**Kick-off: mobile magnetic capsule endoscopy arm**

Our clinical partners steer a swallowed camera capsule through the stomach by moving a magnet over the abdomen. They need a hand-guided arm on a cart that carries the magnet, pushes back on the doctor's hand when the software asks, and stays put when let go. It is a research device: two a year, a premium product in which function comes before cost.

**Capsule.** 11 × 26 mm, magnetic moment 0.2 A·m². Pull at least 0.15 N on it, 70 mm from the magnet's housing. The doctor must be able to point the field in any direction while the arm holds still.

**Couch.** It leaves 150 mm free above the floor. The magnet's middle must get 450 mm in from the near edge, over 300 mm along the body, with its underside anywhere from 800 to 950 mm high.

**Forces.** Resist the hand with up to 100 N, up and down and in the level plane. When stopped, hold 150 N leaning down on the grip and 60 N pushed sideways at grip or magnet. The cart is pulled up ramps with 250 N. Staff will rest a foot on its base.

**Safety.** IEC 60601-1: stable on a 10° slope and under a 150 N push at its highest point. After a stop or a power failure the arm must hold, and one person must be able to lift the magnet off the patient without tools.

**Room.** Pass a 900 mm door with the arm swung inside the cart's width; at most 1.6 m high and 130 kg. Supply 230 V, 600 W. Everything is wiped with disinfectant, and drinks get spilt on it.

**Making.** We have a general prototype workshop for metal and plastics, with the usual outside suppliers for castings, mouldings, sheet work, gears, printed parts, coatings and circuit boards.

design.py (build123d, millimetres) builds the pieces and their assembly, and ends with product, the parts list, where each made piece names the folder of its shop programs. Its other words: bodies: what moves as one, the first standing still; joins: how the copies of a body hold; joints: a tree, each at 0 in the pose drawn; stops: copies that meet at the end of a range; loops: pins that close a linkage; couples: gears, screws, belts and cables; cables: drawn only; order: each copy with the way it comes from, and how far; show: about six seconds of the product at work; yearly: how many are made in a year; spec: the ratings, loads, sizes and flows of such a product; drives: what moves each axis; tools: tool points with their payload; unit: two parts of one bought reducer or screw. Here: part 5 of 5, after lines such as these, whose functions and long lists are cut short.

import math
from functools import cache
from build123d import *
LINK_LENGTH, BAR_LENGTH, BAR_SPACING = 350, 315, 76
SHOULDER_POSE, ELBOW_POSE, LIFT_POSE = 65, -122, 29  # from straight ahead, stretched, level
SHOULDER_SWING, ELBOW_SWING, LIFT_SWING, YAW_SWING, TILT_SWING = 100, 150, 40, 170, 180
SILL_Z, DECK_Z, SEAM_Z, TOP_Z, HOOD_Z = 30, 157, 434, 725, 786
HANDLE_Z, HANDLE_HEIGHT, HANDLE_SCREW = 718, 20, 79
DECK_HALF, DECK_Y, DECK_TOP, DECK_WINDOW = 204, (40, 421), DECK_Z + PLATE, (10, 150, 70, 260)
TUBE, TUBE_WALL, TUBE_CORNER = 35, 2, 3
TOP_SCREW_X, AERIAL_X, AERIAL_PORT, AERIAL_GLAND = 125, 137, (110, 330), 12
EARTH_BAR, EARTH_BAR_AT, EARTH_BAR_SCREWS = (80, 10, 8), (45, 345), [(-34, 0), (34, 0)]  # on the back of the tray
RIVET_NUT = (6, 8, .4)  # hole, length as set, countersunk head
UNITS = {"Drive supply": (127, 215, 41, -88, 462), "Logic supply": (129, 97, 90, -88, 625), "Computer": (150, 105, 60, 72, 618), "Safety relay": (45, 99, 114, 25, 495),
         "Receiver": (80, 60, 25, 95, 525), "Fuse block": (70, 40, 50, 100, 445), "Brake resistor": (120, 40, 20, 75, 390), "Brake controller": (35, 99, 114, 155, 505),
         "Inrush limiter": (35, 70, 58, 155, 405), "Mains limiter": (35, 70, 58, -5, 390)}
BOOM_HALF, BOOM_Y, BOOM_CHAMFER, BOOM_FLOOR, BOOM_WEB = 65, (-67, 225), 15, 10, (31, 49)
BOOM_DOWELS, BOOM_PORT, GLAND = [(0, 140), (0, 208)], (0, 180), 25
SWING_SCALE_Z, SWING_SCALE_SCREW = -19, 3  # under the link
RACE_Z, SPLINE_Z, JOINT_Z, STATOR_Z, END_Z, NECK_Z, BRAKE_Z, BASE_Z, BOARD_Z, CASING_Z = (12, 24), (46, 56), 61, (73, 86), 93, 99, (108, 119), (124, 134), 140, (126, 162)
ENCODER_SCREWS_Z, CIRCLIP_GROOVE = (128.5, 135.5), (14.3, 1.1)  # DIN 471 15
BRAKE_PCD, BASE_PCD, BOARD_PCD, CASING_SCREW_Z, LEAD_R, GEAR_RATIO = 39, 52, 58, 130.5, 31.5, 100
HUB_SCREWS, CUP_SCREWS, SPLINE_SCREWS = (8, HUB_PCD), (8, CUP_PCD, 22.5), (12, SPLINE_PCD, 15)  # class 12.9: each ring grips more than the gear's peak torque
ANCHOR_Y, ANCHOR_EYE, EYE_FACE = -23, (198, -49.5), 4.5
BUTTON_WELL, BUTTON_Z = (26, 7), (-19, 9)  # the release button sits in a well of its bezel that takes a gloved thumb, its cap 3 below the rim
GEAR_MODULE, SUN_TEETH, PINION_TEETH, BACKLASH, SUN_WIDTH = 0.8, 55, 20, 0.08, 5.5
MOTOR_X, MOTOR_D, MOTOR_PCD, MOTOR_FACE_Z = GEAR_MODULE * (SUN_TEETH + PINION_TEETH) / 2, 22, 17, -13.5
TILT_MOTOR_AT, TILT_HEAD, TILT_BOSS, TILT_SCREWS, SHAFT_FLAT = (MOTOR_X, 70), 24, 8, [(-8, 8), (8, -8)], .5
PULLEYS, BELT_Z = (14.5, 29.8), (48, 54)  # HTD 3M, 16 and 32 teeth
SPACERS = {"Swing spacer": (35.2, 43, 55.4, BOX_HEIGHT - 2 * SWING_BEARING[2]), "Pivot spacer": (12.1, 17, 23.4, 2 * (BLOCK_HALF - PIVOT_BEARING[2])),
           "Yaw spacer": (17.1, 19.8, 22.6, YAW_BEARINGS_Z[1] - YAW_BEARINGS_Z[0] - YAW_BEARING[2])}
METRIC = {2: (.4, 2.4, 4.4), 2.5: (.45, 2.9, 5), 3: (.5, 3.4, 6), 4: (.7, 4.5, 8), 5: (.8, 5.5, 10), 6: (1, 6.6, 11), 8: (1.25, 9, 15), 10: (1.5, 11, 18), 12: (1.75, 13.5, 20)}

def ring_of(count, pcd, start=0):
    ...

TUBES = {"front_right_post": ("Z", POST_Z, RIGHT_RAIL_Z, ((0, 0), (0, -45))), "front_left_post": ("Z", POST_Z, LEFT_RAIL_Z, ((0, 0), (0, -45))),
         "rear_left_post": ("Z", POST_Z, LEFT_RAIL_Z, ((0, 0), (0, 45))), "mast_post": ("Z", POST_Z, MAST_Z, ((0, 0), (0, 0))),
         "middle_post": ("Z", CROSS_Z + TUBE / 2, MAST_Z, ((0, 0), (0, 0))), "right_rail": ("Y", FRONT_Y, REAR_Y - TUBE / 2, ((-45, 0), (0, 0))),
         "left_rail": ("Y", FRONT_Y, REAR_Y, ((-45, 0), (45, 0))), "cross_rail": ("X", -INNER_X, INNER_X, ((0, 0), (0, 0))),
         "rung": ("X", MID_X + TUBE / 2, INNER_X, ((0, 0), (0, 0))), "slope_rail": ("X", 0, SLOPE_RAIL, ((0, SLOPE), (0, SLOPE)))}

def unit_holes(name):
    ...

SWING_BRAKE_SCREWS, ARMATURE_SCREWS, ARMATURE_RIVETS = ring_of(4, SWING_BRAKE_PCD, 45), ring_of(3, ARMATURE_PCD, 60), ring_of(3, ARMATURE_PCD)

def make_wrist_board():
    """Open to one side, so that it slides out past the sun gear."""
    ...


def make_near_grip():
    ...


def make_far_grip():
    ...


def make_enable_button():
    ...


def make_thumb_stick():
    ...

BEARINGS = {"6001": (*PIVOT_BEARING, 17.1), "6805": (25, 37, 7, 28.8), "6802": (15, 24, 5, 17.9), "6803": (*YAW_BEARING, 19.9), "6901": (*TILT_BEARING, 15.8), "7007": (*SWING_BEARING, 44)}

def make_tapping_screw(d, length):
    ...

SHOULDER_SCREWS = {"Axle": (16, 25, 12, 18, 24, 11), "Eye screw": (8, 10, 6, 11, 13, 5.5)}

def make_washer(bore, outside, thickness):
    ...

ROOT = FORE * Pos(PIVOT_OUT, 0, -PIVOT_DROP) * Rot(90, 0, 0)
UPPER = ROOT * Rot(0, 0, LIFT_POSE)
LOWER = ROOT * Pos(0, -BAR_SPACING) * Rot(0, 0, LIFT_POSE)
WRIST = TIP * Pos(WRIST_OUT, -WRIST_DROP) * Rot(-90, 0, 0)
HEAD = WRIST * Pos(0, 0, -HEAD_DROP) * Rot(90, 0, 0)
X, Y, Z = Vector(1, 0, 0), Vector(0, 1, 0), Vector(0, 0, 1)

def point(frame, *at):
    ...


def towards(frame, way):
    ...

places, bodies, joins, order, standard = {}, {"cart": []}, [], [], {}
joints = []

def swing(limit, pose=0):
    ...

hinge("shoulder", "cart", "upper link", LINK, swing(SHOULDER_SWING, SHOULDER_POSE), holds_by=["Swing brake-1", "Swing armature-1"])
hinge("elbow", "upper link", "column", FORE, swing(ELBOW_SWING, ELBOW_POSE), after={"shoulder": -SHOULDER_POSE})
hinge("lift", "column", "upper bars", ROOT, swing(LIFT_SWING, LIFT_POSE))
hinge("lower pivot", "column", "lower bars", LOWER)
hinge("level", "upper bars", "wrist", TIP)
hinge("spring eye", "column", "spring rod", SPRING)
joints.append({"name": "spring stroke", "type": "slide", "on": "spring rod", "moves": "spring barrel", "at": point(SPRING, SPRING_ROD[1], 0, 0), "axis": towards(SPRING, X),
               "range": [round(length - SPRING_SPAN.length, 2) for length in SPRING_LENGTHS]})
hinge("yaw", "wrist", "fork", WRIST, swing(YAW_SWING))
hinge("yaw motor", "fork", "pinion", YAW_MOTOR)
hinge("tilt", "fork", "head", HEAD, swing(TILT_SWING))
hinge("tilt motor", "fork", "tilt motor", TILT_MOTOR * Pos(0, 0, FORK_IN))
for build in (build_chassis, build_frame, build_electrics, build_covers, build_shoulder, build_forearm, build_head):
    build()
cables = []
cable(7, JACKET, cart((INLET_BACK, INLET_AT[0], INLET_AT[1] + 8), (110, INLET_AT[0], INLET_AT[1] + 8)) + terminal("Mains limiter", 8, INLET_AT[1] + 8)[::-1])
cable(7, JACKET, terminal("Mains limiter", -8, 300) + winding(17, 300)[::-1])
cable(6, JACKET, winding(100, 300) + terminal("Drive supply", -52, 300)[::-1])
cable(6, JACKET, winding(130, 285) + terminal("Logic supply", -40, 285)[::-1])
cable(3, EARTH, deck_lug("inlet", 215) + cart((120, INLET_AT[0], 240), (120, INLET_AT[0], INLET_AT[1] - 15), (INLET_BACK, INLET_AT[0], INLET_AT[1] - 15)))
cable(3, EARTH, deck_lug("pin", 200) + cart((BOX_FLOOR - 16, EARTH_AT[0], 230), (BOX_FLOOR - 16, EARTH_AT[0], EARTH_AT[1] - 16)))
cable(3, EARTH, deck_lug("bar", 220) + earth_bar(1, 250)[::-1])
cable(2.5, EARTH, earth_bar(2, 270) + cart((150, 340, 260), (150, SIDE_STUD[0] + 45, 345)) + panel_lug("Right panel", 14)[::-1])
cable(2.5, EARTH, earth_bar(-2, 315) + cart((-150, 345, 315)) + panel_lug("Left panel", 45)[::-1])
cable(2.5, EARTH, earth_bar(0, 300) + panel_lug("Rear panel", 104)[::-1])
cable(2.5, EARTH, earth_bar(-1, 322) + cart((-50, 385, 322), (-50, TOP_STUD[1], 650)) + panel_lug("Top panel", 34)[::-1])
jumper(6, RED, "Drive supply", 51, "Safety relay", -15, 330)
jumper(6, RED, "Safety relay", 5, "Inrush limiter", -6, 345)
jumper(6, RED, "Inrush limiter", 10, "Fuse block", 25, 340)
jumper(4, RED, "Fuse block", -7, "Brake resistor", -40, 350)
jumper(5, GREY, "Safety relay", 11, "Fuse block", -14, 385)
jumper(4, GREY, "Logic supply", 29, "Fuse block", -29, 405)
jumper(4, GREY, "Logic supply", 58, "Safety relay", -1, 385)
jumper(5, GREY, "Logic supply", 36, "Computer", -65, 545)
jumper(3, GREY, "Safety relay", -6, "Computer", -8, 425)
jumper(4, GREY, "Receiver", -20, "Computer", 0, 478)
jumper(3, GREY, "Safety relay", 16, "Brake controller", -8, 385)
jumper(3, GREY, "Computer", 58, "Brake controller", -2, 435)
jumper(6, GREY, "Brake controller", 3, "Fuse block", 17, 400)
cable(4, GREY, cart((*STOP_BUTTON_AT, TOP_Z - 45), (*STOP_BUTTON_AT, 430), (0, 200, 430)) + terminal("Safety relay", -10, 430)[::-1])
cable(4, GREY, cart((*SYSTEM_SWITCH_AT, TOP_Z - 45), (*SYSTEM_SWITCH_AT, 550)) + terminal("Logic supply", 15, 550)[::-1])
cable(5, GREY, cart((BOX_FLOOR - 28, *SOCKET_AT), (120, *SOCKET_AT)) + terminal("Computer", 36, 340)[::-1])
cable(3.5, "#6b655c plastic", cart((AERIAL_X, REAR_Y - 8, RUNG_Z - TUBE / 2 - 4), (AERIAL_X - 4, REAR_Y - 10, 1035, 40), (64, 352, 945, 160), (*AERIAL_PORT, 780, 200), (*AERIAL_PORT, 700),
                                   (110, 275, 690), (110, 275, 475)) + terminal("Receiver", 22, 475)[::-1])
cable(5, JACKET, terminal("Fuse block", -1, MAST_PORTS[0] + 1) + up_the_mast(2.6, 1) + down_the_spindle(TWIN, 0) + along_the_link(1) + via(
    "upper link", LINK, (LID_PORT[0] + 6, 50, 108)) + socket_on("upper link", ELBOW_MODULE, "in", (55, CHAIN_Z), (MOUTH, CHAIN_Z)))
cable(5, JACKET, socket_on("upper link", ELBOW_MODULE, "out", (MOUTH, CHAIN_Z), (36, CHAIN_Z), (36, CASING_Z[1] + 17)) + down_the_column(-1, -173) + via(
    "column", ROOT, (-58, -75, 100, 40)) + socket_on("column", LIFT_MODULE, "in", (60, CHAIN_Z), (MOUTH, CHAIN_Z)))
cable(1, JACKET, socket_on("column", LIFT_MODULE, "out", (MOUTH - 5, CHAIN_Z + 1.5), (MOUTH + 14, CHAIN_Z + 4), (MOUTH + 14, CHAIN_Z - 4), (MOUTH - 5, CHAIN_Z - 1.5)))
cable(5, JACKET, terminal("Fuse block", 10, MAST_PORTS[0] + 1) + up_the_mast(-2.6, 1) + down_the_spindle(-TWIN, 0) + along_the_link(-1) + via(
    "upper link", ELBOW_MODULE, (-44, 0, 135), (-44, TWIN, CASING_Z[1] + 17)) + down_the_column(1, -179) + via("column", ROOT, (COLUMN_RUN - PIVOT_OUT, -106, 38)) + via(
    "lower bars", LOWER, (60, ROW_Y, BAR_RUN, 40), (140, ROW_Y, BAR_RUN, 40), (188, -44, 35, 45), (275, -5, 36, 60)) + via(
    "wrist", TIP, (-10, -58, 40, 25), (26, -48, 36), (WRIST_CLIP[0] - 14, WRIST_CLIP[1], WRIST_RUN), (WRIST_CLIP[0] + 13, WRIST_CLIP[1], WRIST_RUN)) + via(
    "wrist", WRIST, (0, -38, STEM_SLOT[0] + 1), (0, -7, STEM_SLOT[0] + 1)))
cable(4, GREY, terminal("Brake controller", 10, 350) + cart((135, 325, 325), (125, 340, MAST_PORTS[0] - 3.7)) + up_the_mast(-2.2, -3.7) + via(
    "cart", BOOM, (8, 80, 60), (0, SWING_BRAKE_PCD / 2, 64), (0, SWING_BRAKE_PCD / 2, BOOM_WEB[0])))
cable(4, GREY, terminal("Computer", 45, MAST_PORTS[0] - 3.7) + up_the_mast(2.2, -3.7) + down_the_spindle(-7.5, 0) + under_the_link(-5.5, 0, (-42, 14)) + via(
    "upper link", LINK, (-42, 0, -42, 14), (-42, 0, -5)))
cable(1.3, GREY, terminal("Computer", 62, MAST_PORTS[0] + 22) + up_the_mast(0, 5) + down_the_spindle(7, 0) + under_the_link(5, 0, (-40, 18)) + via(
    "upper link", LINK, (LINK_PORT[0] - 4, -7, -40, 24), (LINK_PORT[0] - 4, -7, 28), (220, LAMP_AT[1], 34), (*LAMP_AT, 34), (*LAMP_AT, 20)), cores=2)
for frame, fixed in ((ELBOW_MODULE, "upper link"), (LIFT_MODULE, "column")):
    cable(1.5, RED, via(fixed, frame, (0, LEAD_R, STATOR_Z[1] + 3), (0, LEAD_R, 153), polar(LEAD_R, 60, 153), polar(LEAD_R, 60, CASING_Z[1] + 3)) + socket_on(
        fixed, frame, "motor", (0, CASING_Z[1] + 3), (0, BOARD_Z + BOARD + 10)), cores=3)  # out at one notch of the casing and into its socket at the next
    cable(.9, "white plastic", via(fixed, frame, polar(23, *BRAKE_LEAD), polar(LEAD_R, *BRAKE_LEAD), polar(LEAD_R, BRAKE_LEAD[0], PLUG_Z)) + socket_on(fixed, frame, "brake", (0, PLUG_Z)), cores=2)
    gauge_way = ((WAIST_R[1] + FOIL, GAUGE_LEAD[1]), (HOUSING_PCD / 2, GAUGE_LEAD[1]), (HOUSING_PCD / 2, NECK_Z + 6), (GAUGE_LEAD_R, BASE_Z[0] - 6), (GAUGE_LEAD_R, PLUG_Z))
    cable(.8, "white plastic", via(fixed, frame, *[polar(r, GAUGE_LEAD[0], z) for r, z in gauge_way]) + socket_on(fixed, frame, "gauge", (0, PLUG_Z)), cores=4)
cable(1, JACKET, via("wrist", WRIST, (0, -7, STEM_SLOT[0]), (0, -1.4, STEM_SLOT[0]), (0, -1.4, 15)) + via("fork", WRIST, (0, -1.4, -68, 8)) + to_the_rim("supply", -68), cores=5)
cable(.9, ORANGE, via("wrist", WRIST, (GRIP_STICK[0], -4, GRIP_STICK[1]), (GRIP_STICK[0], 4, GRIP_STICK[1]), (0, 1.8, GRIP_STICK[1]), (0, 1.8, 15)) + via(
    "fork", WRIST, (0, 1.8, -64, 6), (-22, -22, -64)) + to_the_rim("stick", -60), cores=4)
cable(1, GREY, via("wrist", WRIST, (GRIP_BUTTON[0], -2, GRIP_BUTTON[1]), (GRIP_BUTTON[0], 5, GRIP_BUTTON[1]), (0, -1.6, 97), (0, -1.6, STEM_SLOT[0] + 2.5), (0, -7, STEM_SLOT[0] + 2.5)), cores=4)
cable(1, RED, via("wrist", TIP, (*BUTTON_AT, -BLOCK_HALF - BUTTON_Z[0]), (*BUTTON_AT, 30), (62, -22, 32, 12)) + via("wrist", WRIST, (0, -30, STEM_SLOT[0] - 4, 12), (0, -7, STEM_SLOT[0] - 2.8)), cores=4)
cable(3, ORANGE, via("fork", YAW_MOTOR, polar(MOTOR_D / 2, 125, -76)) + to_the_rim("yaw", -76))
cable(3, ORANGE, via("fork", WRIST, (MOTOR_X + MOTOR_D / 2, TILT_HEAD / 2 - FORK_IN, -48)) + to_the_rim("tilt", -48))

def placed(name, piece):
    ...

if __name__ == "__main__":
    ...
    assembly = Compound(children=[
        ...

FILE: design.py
        *placed("Washer", make_washer(3.2, 7, .5)),  # Washer
        *placed("Wrist board", make_wrist_board()),  # Wrist board
        *placed("Far grip", make_far_grip()),  # Far grip
        *placed("Enable button", make_enable_button()),  # Enable button
        *placed("Thumb stick", make_thumb_stick()),  # Thumb stick
        *placed("Near grip", make_near_grip()),  # Near grip
        *placed("Tapping screw 2.9x13", make_tapping_screw(2.9, 13)),  # Tapping screw 2.9x13
    ])


def made(material, finish, *names, **more):
    return {name: {"folder": name.lower().replace(" ", "_"), "material": material, "finish": finish, **more} for name in names}


def bought(name, finish, grams, material="steel", **more):
    return {"bought": name, "finish": finish, "material": material, "grams": grams, **more}


def thread(male, d, start, end, pitch=0):
    return {"male": male, "d": d, "pitch": pitch or METRIC[d][0], "from": list(start), "to": list(end)}


def taps(m, spots, start, end):
    return [thread(False, m, (x, y, start), (x, y, end)) for x, y in spots]


ALLOY, SHEET, STAINLESS, STEEL = "aluminium 6061-T6", "aluminium 5052-H32", "stainless steel 304", "mild steel S235"
WHITE, SILVER, DARK, BLACK = "#f2f1ec paint", "#cfd0cf aluminium", "#39383a paint", "black plastic"
CASTOR, WHEEL, GEAR, ROLLERS = "twin-wheel castor 125, M12 stem, with lock", "wheel 100 x 28, plain bore 16", "strain wave gear set, size 20, 100:1", "sealed crossed roller bearing 20x78x12"
MOTOR, BRAKE, SWING_BRAKE = "frameless ring motor 69 mm, 48 V, 0.66 Nm at 3.3 A, 7 A peak", "spring-applied brake 24 V 6 W, 0.8 Nm", "permanent-magnet power-off brake 110 mm, 24 V 25 W, 60 Nm"
GAS_SPRING = "low-friction gas spring 8/19, 420 N, stroke 60"  # it bears the forearm's 14 to 18 Nm to within 1 Nm
SWING_ENCODER = "absolute ring encoder 5 V, 20 bit"
YAW_GEARMOTOR, TILT_GEARMOTOR = "gear motor 22 mm, 24 V 6 W, 109:1, 0.6 Nm, optical encoder", "right-angle gear motor 22 mm, 24 V 6 W, 150:1, 0.55 Nm, optical encoder"
UNIT_KINDS = {"Drive supply": ("power supply 230 V to 48 V 10 A, 480 W", "aluminium", 1300),
              "Logic supply": ("uninterruptible power supply 230 V to regulated 24 V 4 A, 100 W, with a sealed lead battery of 1.2 Ah, remote on/off, shutdown signal, buffer timer and deep-discharge cut-off",
                               "aluminium", 1600),
              "Fuse block": ("terminal block with fuses T6.3A, T1.6A, T2A and T0.5A", "grey plastic", 150),
              "Brake controller": ("two-channel safety controller 24 V with test-pulsed inputs and three monitored two-pole outputs of 2 A", "yellow plastic", 250),
              "Inrush limiter": ("DC inrush limiter 48 V 16 A, 10 ohm bridged after 50 ms", "grey plastic", 110),
              "Mains limiter": ("AC inrush limiter 230 V 16 A, 22 ohm with thermal fuse, bridged after 300 ms", "grey plastic", 110),
              "Computer": ("fanless real-time computer 24 V 25 W", "dark grey paint", 1200), "Safety relay": ("two-channel safety relay 24 V with 16 A contacts", "yellow plastic", 400),
              "Receiver": ("capsule radio receiver 24 V 3 W", "grey plastic", 150), "Brake resistor": ("braking chopper with resistor 48 V 50 W", "aluminium", 200)}

pieces = {
    **made(STEEL, WHITE, "Base plate", "Cheek", "Kick plate", "Deck"), **made(STEEL, "dark grey paint", "Ballast"),
    **made(STAINLESS, "stainless steel", *[name.replace("_", " ").capitalize() for name in TUBES], "Channel", "Foot bar", "Head plate", "Spindle", "Pivot pin", "Cable tube"),
    **made(STAINLESS, "#35302b paint", "Mast doubler", "Taper doubler"),
    **made("PA12", WHITE, "Right nose", "Left nose", "Right skirt", "Left skirt", "Lower right shell", "Lower left shell", "Upper right shell", "Upper left shell", "Handle",
           "Outrigger cover", "Right ledge", "Left ledge", "Post collar", "Near grip", "Far grip"),
    **made("PA12", BLACK, "Socket box", "Belt guard"), **made("PA12", "#39383a plastic", "Elbow cover"),
    **made(SHEET, WHITE, "Right panel", "Left panel", "Rear panel", "Top panel"), **made(SHEET, "aluminium", "Tray"), **made(SHEET, DARK, "Boom lid", "Link lid"),
    **made(ALLOY, "#77787a aluminium", "Boom", inside=DARK), **made(ALLOY, "#bdbab4 aluminium", "Upper link", inside=DARK),
    **made(ALLOY, SILVER, "Gear housing", "Motor housing", "Brake housing", "Drive base", "Column plate", "Column", "Module bracket", "Upper bar", "Drive bar", "Far lower bar", "Near lower bar", "Bezel"),
    **made(ALLOY, SILVER, "Coupling hub", "Output flange", "Lift wedge"), **made(ALLOY, "#2c2c2e aluminium", "Stop beam", "Elbow wedge"),
    **made("acetal (POM)", BLACK, "Coupling disc"), **made(ALLOY, "aluminium", *SPACERS),
    **made(ALLOY, "#b01e32 aluminium", "Drive casing"), **made("aluminium 7075-T6", SILVER, "Torque flange"), **made("alloy steel 42CrMo4", "steel", "Rotor shaft"),
    **made(ALLOY, "#2c2c2e aluminium", "Spring anchor"), **made(ALLOY, "#78777a aluminium", "Wrist block"), **made(ALLOY, "#9a9e98 aluminium", "Turntable", "Near fork", "Far fork"),
    **made(ALLOY, WHITE, "Magnet cup", "Hub cap"), **made("brass C360", "brass", "Sun gear"), **made("stainless steel 303", "stainless steel", "Pinion"),
    **made("stainless steel 316", "stainless steel", "Yaw shaft", threads=[thread(True, 17, (0, 0, 17), (0, 0, 23), 1), thread(True, 17, (0, 0, -51), (0, 0, -57), 1)]),
    **made(ALLOY, SILVER, "Yaw nut", threads=[thread(False, 17, (0, 0, -50), (0, 0, -56.5), 1)]),
    **made(ALLOY, WHITE, "Stem nut", threads=[thread(False, 17, (0, 0, 16), (0, 0, 23.5), 1)]),
    **made("FR4", "green", "Driver board", "Wrist board"),
    "Castor stem": bought(CASTOR, "zinc steel", 150, threads=[thread(True, 12, (0, 0, DECK_Z), (0, 0, DECK_TOP))]), "Castor fork": bought(CASTOR, "#d8d8d0 plastic", 450, "PA6"),
    "Castor wheels": bought(CASTOR, "#1d1d1f rubber", 550, "PA6"), "Castor cap": bought(CASTOR, "white plastic", 25, "PA6"),
    "Wheel hub": bought(WHEEL, "#5a5d63 plastic", 100, "PA6"), "Wheel tyre": bought(WHEEL, "#2b2b2d rubber", 130, "TPU"),
    **{name: bought(f"shoulder screw ISO 7379 {d}xM{m}x{length}", "blackened steel", round(.0062 * (d * d * length + m * m * long + head * head * high)), threads=[thread(True, m, (0, 0, 0), (0, 0, -long))])
       for name, (d, length, m, long, head, high) in SHOULDER_SCREWS.items()},
    "Transformer": bought("toroidal isolation transformer 230 V 600 VA with thermal fuse", BLACK, 6200),
    **{name: bought(*UNIT_KINDS[name], "aluminium", threads=[thread(False, 4, (x, 0, z), (x, -8, z)) for x, z in unit_holes(name)]) for name in UNITS},
    "Inlet": bought("IEC 60320 C14 inlet 250 V 10 A with two-pole switch and two T4A fuses", BLACK, 60, "PA6"),
    "Network socket": bought("RJ45 panel socket M22", BLACK, 25, "PA6", threads=[thread(True, 22, (0, 0, 0), (0, 0, -14), 1)]),
    "Stop button": bought("two-channel emergency stop button M22, 24 V, IP65", "#c0281e plastic", 70, "PA6", threads=[thread(True, 22, (0, 0, 0), (0, 0, -12), 1)]),
    "System switch": bought("two-position selector switch M22, 24 V 3 A, IP65", BLACK, 45, "PA6", threads=[thread(True, 22, (0, 0, 0), (0, 0, -12), 1)]),
    **{name: bought("bead of neutral-cure sanitary silicone sealant", "white rubber", grams, "silicone") for name, grams in (("Top seal", 12), ("Post seal", 2))},
    **{name: bought(f"panel nut M{d}x1", BLACK, 3, "PA6", threads=[thread(False, d, (0, 0, 0), (0, 0, 5), 1)]) for name, d in (("Ring nut", 22), ("Small ring nut", 16))},
    "Earth pin": bought("equipotential pin DIN 42801, 6 mm", "chrome", 14, "brass", threads=[thread(True, 6, (0, 0, 0), (0, 0, -25))]),
    "Earth lug": bought("ring terminal M6, 2.5 mm2", "tin", 2, "copper"), "Panel lug": bought("ring terminal M4, 1.5 mm2", "tin", 1.5, "copper"),
    "Earth bar": bought("earth terminal bar, five ways", "brass", 50, "brass", threads=[thread(False, 4, (x, 0, z), (x, EARTH_BAR[2], z)) for x, z in EARTH_BAR_SCREWS]),
    "Stud": {"bought": "STUD M4x12"}, "Stud nut": {"bought": "ISO10511 M4"},
    "Rivet nut": bought("knurled blind rivet nut M4, small countersunk head", "stainless steel", 1.2, STAINLESS, threads=[thread(False, 4, (0, 0, -TUBE_WALL), (0, 0, -RIVET_NUT[1]))]),
    "Gland": bought("cable gland M25x1.5, long thread, with a five-hole insert", BLACK, 14, "PA6", threads=[thread(True, GLAND, (0, 0, 0), (0, 0, -16), 1.5)]),
    "Gland nut": bought("gland nut M25x1.5", BLACK, 3, "PA6", threads=[thread(False, GLAND, (0, 0, 0), (0, 0, 5), 1.5)]),
    "Cable clip": bought("P-clip for 4 to 5 mm, screw M3", BLACK, .4, "PA6"), "Link grommet": bought("open grommet for a 25 mm hole in 4 mm plate", "black rubber", 2, "rubber EPDM"),
    "Aerial": bought("self-adhesive patch aerial, 433 MHz", BLACK, 5, "ABS"),
    "Mast grommet": bought("open grommet for a 20 mm hole", "black rubber", 2, "rubber EPDM"),
    "Aerial gland": bought("cable gland M12x1.5 for 3 to 6.5 mm, IP68, with sealing ring", "#d8d8d0 plastic", 4, "PA6", threads=[thread(True, AERIAL_GLAND, (0, 0, 0), (0, 0, -8), 1.5)]),
    "Aerial gland nut": bought("gland nut M12x1.5", "#d8d8d0 plastic", 1, "PA6", threads=[thread(False, AERIAL_GLAND, (0, 0, 0), (0, 0, 5), 1.5)]),
    "Nut": {"bought": "ISO4032 M6"}, "Washer": {"bought": "NYLON M3"}, "Motor washer": {"bought": "ISO7089 M3"}, "Axle spacer": bought("spacer ring 16x22x6", "zinc steel", 8), "Shim": bought("shim ring DIN 988 35x45x0.5", "steel", 2.5),
    "Large washer": bought("large washer ISO 7093 M6", "zinc steel", 3), "Toothed washer": bought("toothed lock washer DIN 6798 M6", "zinc steel", .35),
    "Boom dowel": {"bought": "ISO2338 6x16"}, "Dowel": {"bought": "ISO2338 4x16"}, "Small dowel": {"bought": "ISO2338 3x12"},
    "Yaw pin": bought("hardened dowel pin ISO 8734 3x8", "steel", .4, "bearing steel 100Cr6"),
    "Swing brake": bought(SWING_BRAKE, "blackened steel", 1200, threads=taps(5, SWING_BRAKE_SCREWS, BOOM_WEB[0], BOOM_WEB[0] - 10)), "Swing armature": bought(SWING_BRAKE, "steel", 280),
    "Armature spring": bought(SWING_BRAKE, "blackened steel", 20, "spring steel"),
    "Swing buffer": bought("polyurethane buffer pad 60x20x20, 80 Shore A", "black rubber", 29, "TPU"), "Buffer": bought("polyurethane buffer pad 20x16x8, 92 Shore A", "black rubber", 3, "TPU"),
    "Locknut": bought("self-locking locknut KM7, M35x1.5", "steel", 60, threads=[thread(False, 35, (0, 0, 0), (0, 0, -8), 1.5)]),
    "Swing scale": bought(SWING_ENCODER, "steel", 85, threads=[thread(False, 3, (21, 0, SWING_SCALE_SCREW), (15, 0, SWING_SCALE_SCREW))]),
    "Read head": bought(SWING_ENCODER, BLACK, 8, "PA6"), "Lamp": bought("status lamp M16, 24 V 0.5 W", "white plastic", 12, "PC", threads=[thread(True, 16, (0, 0, 0), (0, 0, 20), 1)]),
    "Roller inner ring": bought(ROLLERS, "steel", 135, threads=taps(4, ring_of(*HUB_SCREWS) + ring_of(*CUP_SCREWS), *RACE_Z)), "Roller outer ring": bought(ROLLERS, "steel", 240),
    "Flexspline": bought(GEAR, "steel", 70), "Circular spline": bought(GEAR, "steel", 125), "Wave generator": bought(GEAR, "steel", 85),
    "Stator": bought(MOTOR, "copper", 175), "Rotor": bought(MOTOR, "steel", 55), "Motor brake": bought(BRAKE, "blackened steel", 85), "Brake disc": bought(BRAKE, "steel", 15),
    "Shaft seal": bought("rotary lip seal 25x33x3.5 NBR", "black rubber", 2, "rubber NBR"), "O-ring": {"bought": "ORING 68.5x1.5"},
    "Wave washer": bought("wave spring washer 30x36.6 for a 6805 bearing, free height 1.6, 60 N", "steel", .8, "spring steel", flexible=True),
    "Gauge foil": bought("strain gauge full bridge for torsion on a foil band, 350 ohm, 3.3 V", "#c8822a plastic", 1, "PET", flexible=True),
    **{name: bought(f"magnetic nonius scale, 32 pole pairs of {pole} mm poles, on a hub with set screw, bore {bore}, 19 bit", "blackened steel", grams, threads=[thread(False, 3, (r, 0, z), (bore / 2, 0, z))])
       for name, pole, bore, grams, r, z in (("Motor encoder", 2, 20, 55, 17, ENCODER_SCREWS_Z[0]), ("Output encoder", 1.28, 15, 20, 14.5, ENCODER_SCREWS_Z[1]))},
    "Circlip": bought("circlip DIN 471 15x1", "blackened steel", .7, "spring steel"),
    "Gauge bush": bought("nylon bush 3.4 x 2.4 x 8", BLACK, .1, "PA6"),
    "Lead sleeve": bought("insulating sleeve 4 x 3.4, bush for the motor leads", BLACK, .2, "PA6"), "Board spacer": bought("spacer sleeve 3.2x6x6", "brass", 1, "brass"),
    "Spring rod": bought(GAS_SPRING, "chrome", 55), "Spring barrel": bought(GAS_SPRING, "black paint", 170),
    "Release button": bought("push button M16 with one make and one break contact, 24 V, IP65", BLACK, 10, "PA6", threads=[thread(True, 16, (0, 0, BUTTON_WELL[1]), (0, 0, -10), 1)]),
    "Enable button": bought("three-position two-channel enabling switch 24 V, 16 mm", "grey plastic", 8, "PA6"), "Thumb stick": bought("two-axis thumb stick 3.3 V, 12 mm", "grey plastic", 5, "PA6"),
    "Magnet": bought("neodymium magnet N52 80 x 60, magnetised across", "nickel", 2260),
    "Yaw motor": bought(YAW_GEARMOTOR, "#242224 paint", 135, threads=taps(2, ring_of(3, MOTOR_PCD, 60), 0, -5)), "Yaw motor shaft": bought(YAW_GEARMOTOR, "steel", 3),
    "Tilt motor": bought(TILT_GEARMOTOR, "#242224 paint", 150, threads=taps(3, TILT_SCREWS, 0, -6)), "Tilt motor shaft": bought(TILT_GEARMOTOR, "steel", 7),
    **{name: bought(f"timing pulley HTD 3M, {count} teeth", "aluminium", grams, "aluminium", threads=[thread(False, 3, (d / 2, 0, BELT_Z[0] + 2), (bore / 2, 0, BELT_Z[0] + 2))])
       for name, count, grams, d, bore in (("Motor pulley", 16, 4, PULLEYS[0], 6), ("Head pulley", 32, 14, PULLEYS[1], 12))},
    "Belt": bought("timing belt HTD 225-3M-6, aramid cord", "black rubber", 4, "rubber"),
    **{f"Bearing {kind} {ring}": {"bought": "BEARING " + kind} for kind in BEARINGS if kind not in ("6901", "7007") for ring in ("inner", "outer")},
    **{f"Bearing 6901 {ring}": bought("full ceramic ball bearing 6901, 12x24x6", "white plastic", grams, "zirconia") for ring, grams in (("inner", 3), ("outer", 6))},  # beside the magnet
    **{f"Bearing 7007 {ring}": bought("sealed angular contact ball bearing 7007, 35x62x14", "steel", grams) for ring, grams in (("inner", 55), ("outer", 95))},
    **{name: {"bought": size} for name, size in standard.items()},
}

MODULE_DRIVE = {"rated": 50, "peak": 107, "speed": 60, "brake": True}  # 0.66 Nm x 100 x 0.76; the peak is the gear's limit
product = {
    "name": "Hand-guided magnet arm on a cart, for capsule gastroscopy",
    "yearly": 2,
    "pieces": pieces,
    "bodies": bodies,
    "joins": joins,
    "joints": joints,
    "stops": [{"joint": "shoulder", "at": at, "between": ["Upper link-1", buffer]} for at, buffer in zip(swing(SHOULDER_SWING, SHOULDER_POSE), ("Swing buffer-1", "Swing buffer-2"))]
    + [{"joint": "elbow", "at": at, "between": ["Column plate-1", buffer]} for at, buffer in zip(swing(ELBOW_SWING, ELBOW_POSE), ("Buffer-1", "Buffer-2"))]
    + [{"joint": "lift", "at": at, "between": ["Coupling hub-1", buffer]} for at, buffer in zip(swing(LIFT_SWING, LIFT_POSE), ("Buffer-3", "Buffer-4"))]
    + [{"joint": "yaw", "at": at, "between": ["Yaw pin-1", "Yaw pin-2"]} for at in swing(YAW_SWING)],
    "loops": [{"between": ["wrist", "lower bars"], "at": point(LOWER, BAR_LENGTH, 0, 0), "axis": towards(ROOT, Z)},
              {"between": ["spring barrel", "upper bars"], "at": point(UPPER, *ANCHOR_EYE, 0), "axis": towards(ROOT, Z)}],
    "couples": [*[{"follows": name + " rotor", "drive": name, "ratio": -GEAR_RATIO, "between": [f"Wave generator-{k}", f"Flexspline-{k}"], "unit": True} for k, name in ((1, "elbow"), (2, "lift"))],
                {"follows": "yaw motor", "drive": "yaw", "ratio": SUN_TEETH / PINION_TEETH, "between": ["Pinion-1", "Sun gear-1"]},
                {"follows": "tilt motor", "drive": "tilt", "between": ["Motor pulley-1", "Head pulley-1"], "belt": "Belt-1"}],
    "drives": [{"joint": "elbow", "by": ["Stator-1", "Rotor-1"], **MODULE_DRIVE}, {"joint": "lift", "by": ["Stator-2", "Rotor-2"], **MODULE_DRIVE},
               {"joint": "yaw", "by": ["Yaw motor-1", "Yaw motor shaft-1"], "rated": 1.5, "peak": 2.2, "speed": 120},
               {"joint": "tilt", "by": ["Tilt motor-1", "Tilt motor shaft-1"], "rated": 1, "peak": 1.5, "speed": 120}],
    "tools": [{"on": "Magnet-1", "at": point(HEAD, 0, 0, 0), "payload_kg": 0.5}],

    "cables": cables,
    "order": order,
    "show": [{"move": {"shoulder": -35, "elbow": 65}, "seconds": 1.5}, {"move": {"lift": -45, "tilt": 90}, "seconds": 1.2}, {"move": {"shoulder": -100, "elbow": 165, "yaw": 150}, "seconds": 1.6},
             {"move": {"lift": -25, "yaw": -60, "tilt": -120}, "seconds": 1.2}, {"move": {"shoulder": 0, "elbow": 0, "lift": 0, "yaw": 0, "tilt": 0}, "seconds": 1.8}],
    "spec": {"grams": 126000, "volts": 230, "watts": 600,
             "loads": [{"on": "Near grip-1", "newtons": 150, "way": [0, 0, -1], "at": point(WRIST, 0, 8, 120)},  # a hand that leans on the braked arm
                       {"on": "Handle-1", "newtons": 250, "way": [0, -1, 0], "at": [0, -35, HANDLE_Z]}]},  # pulling the cart up a ramp
}
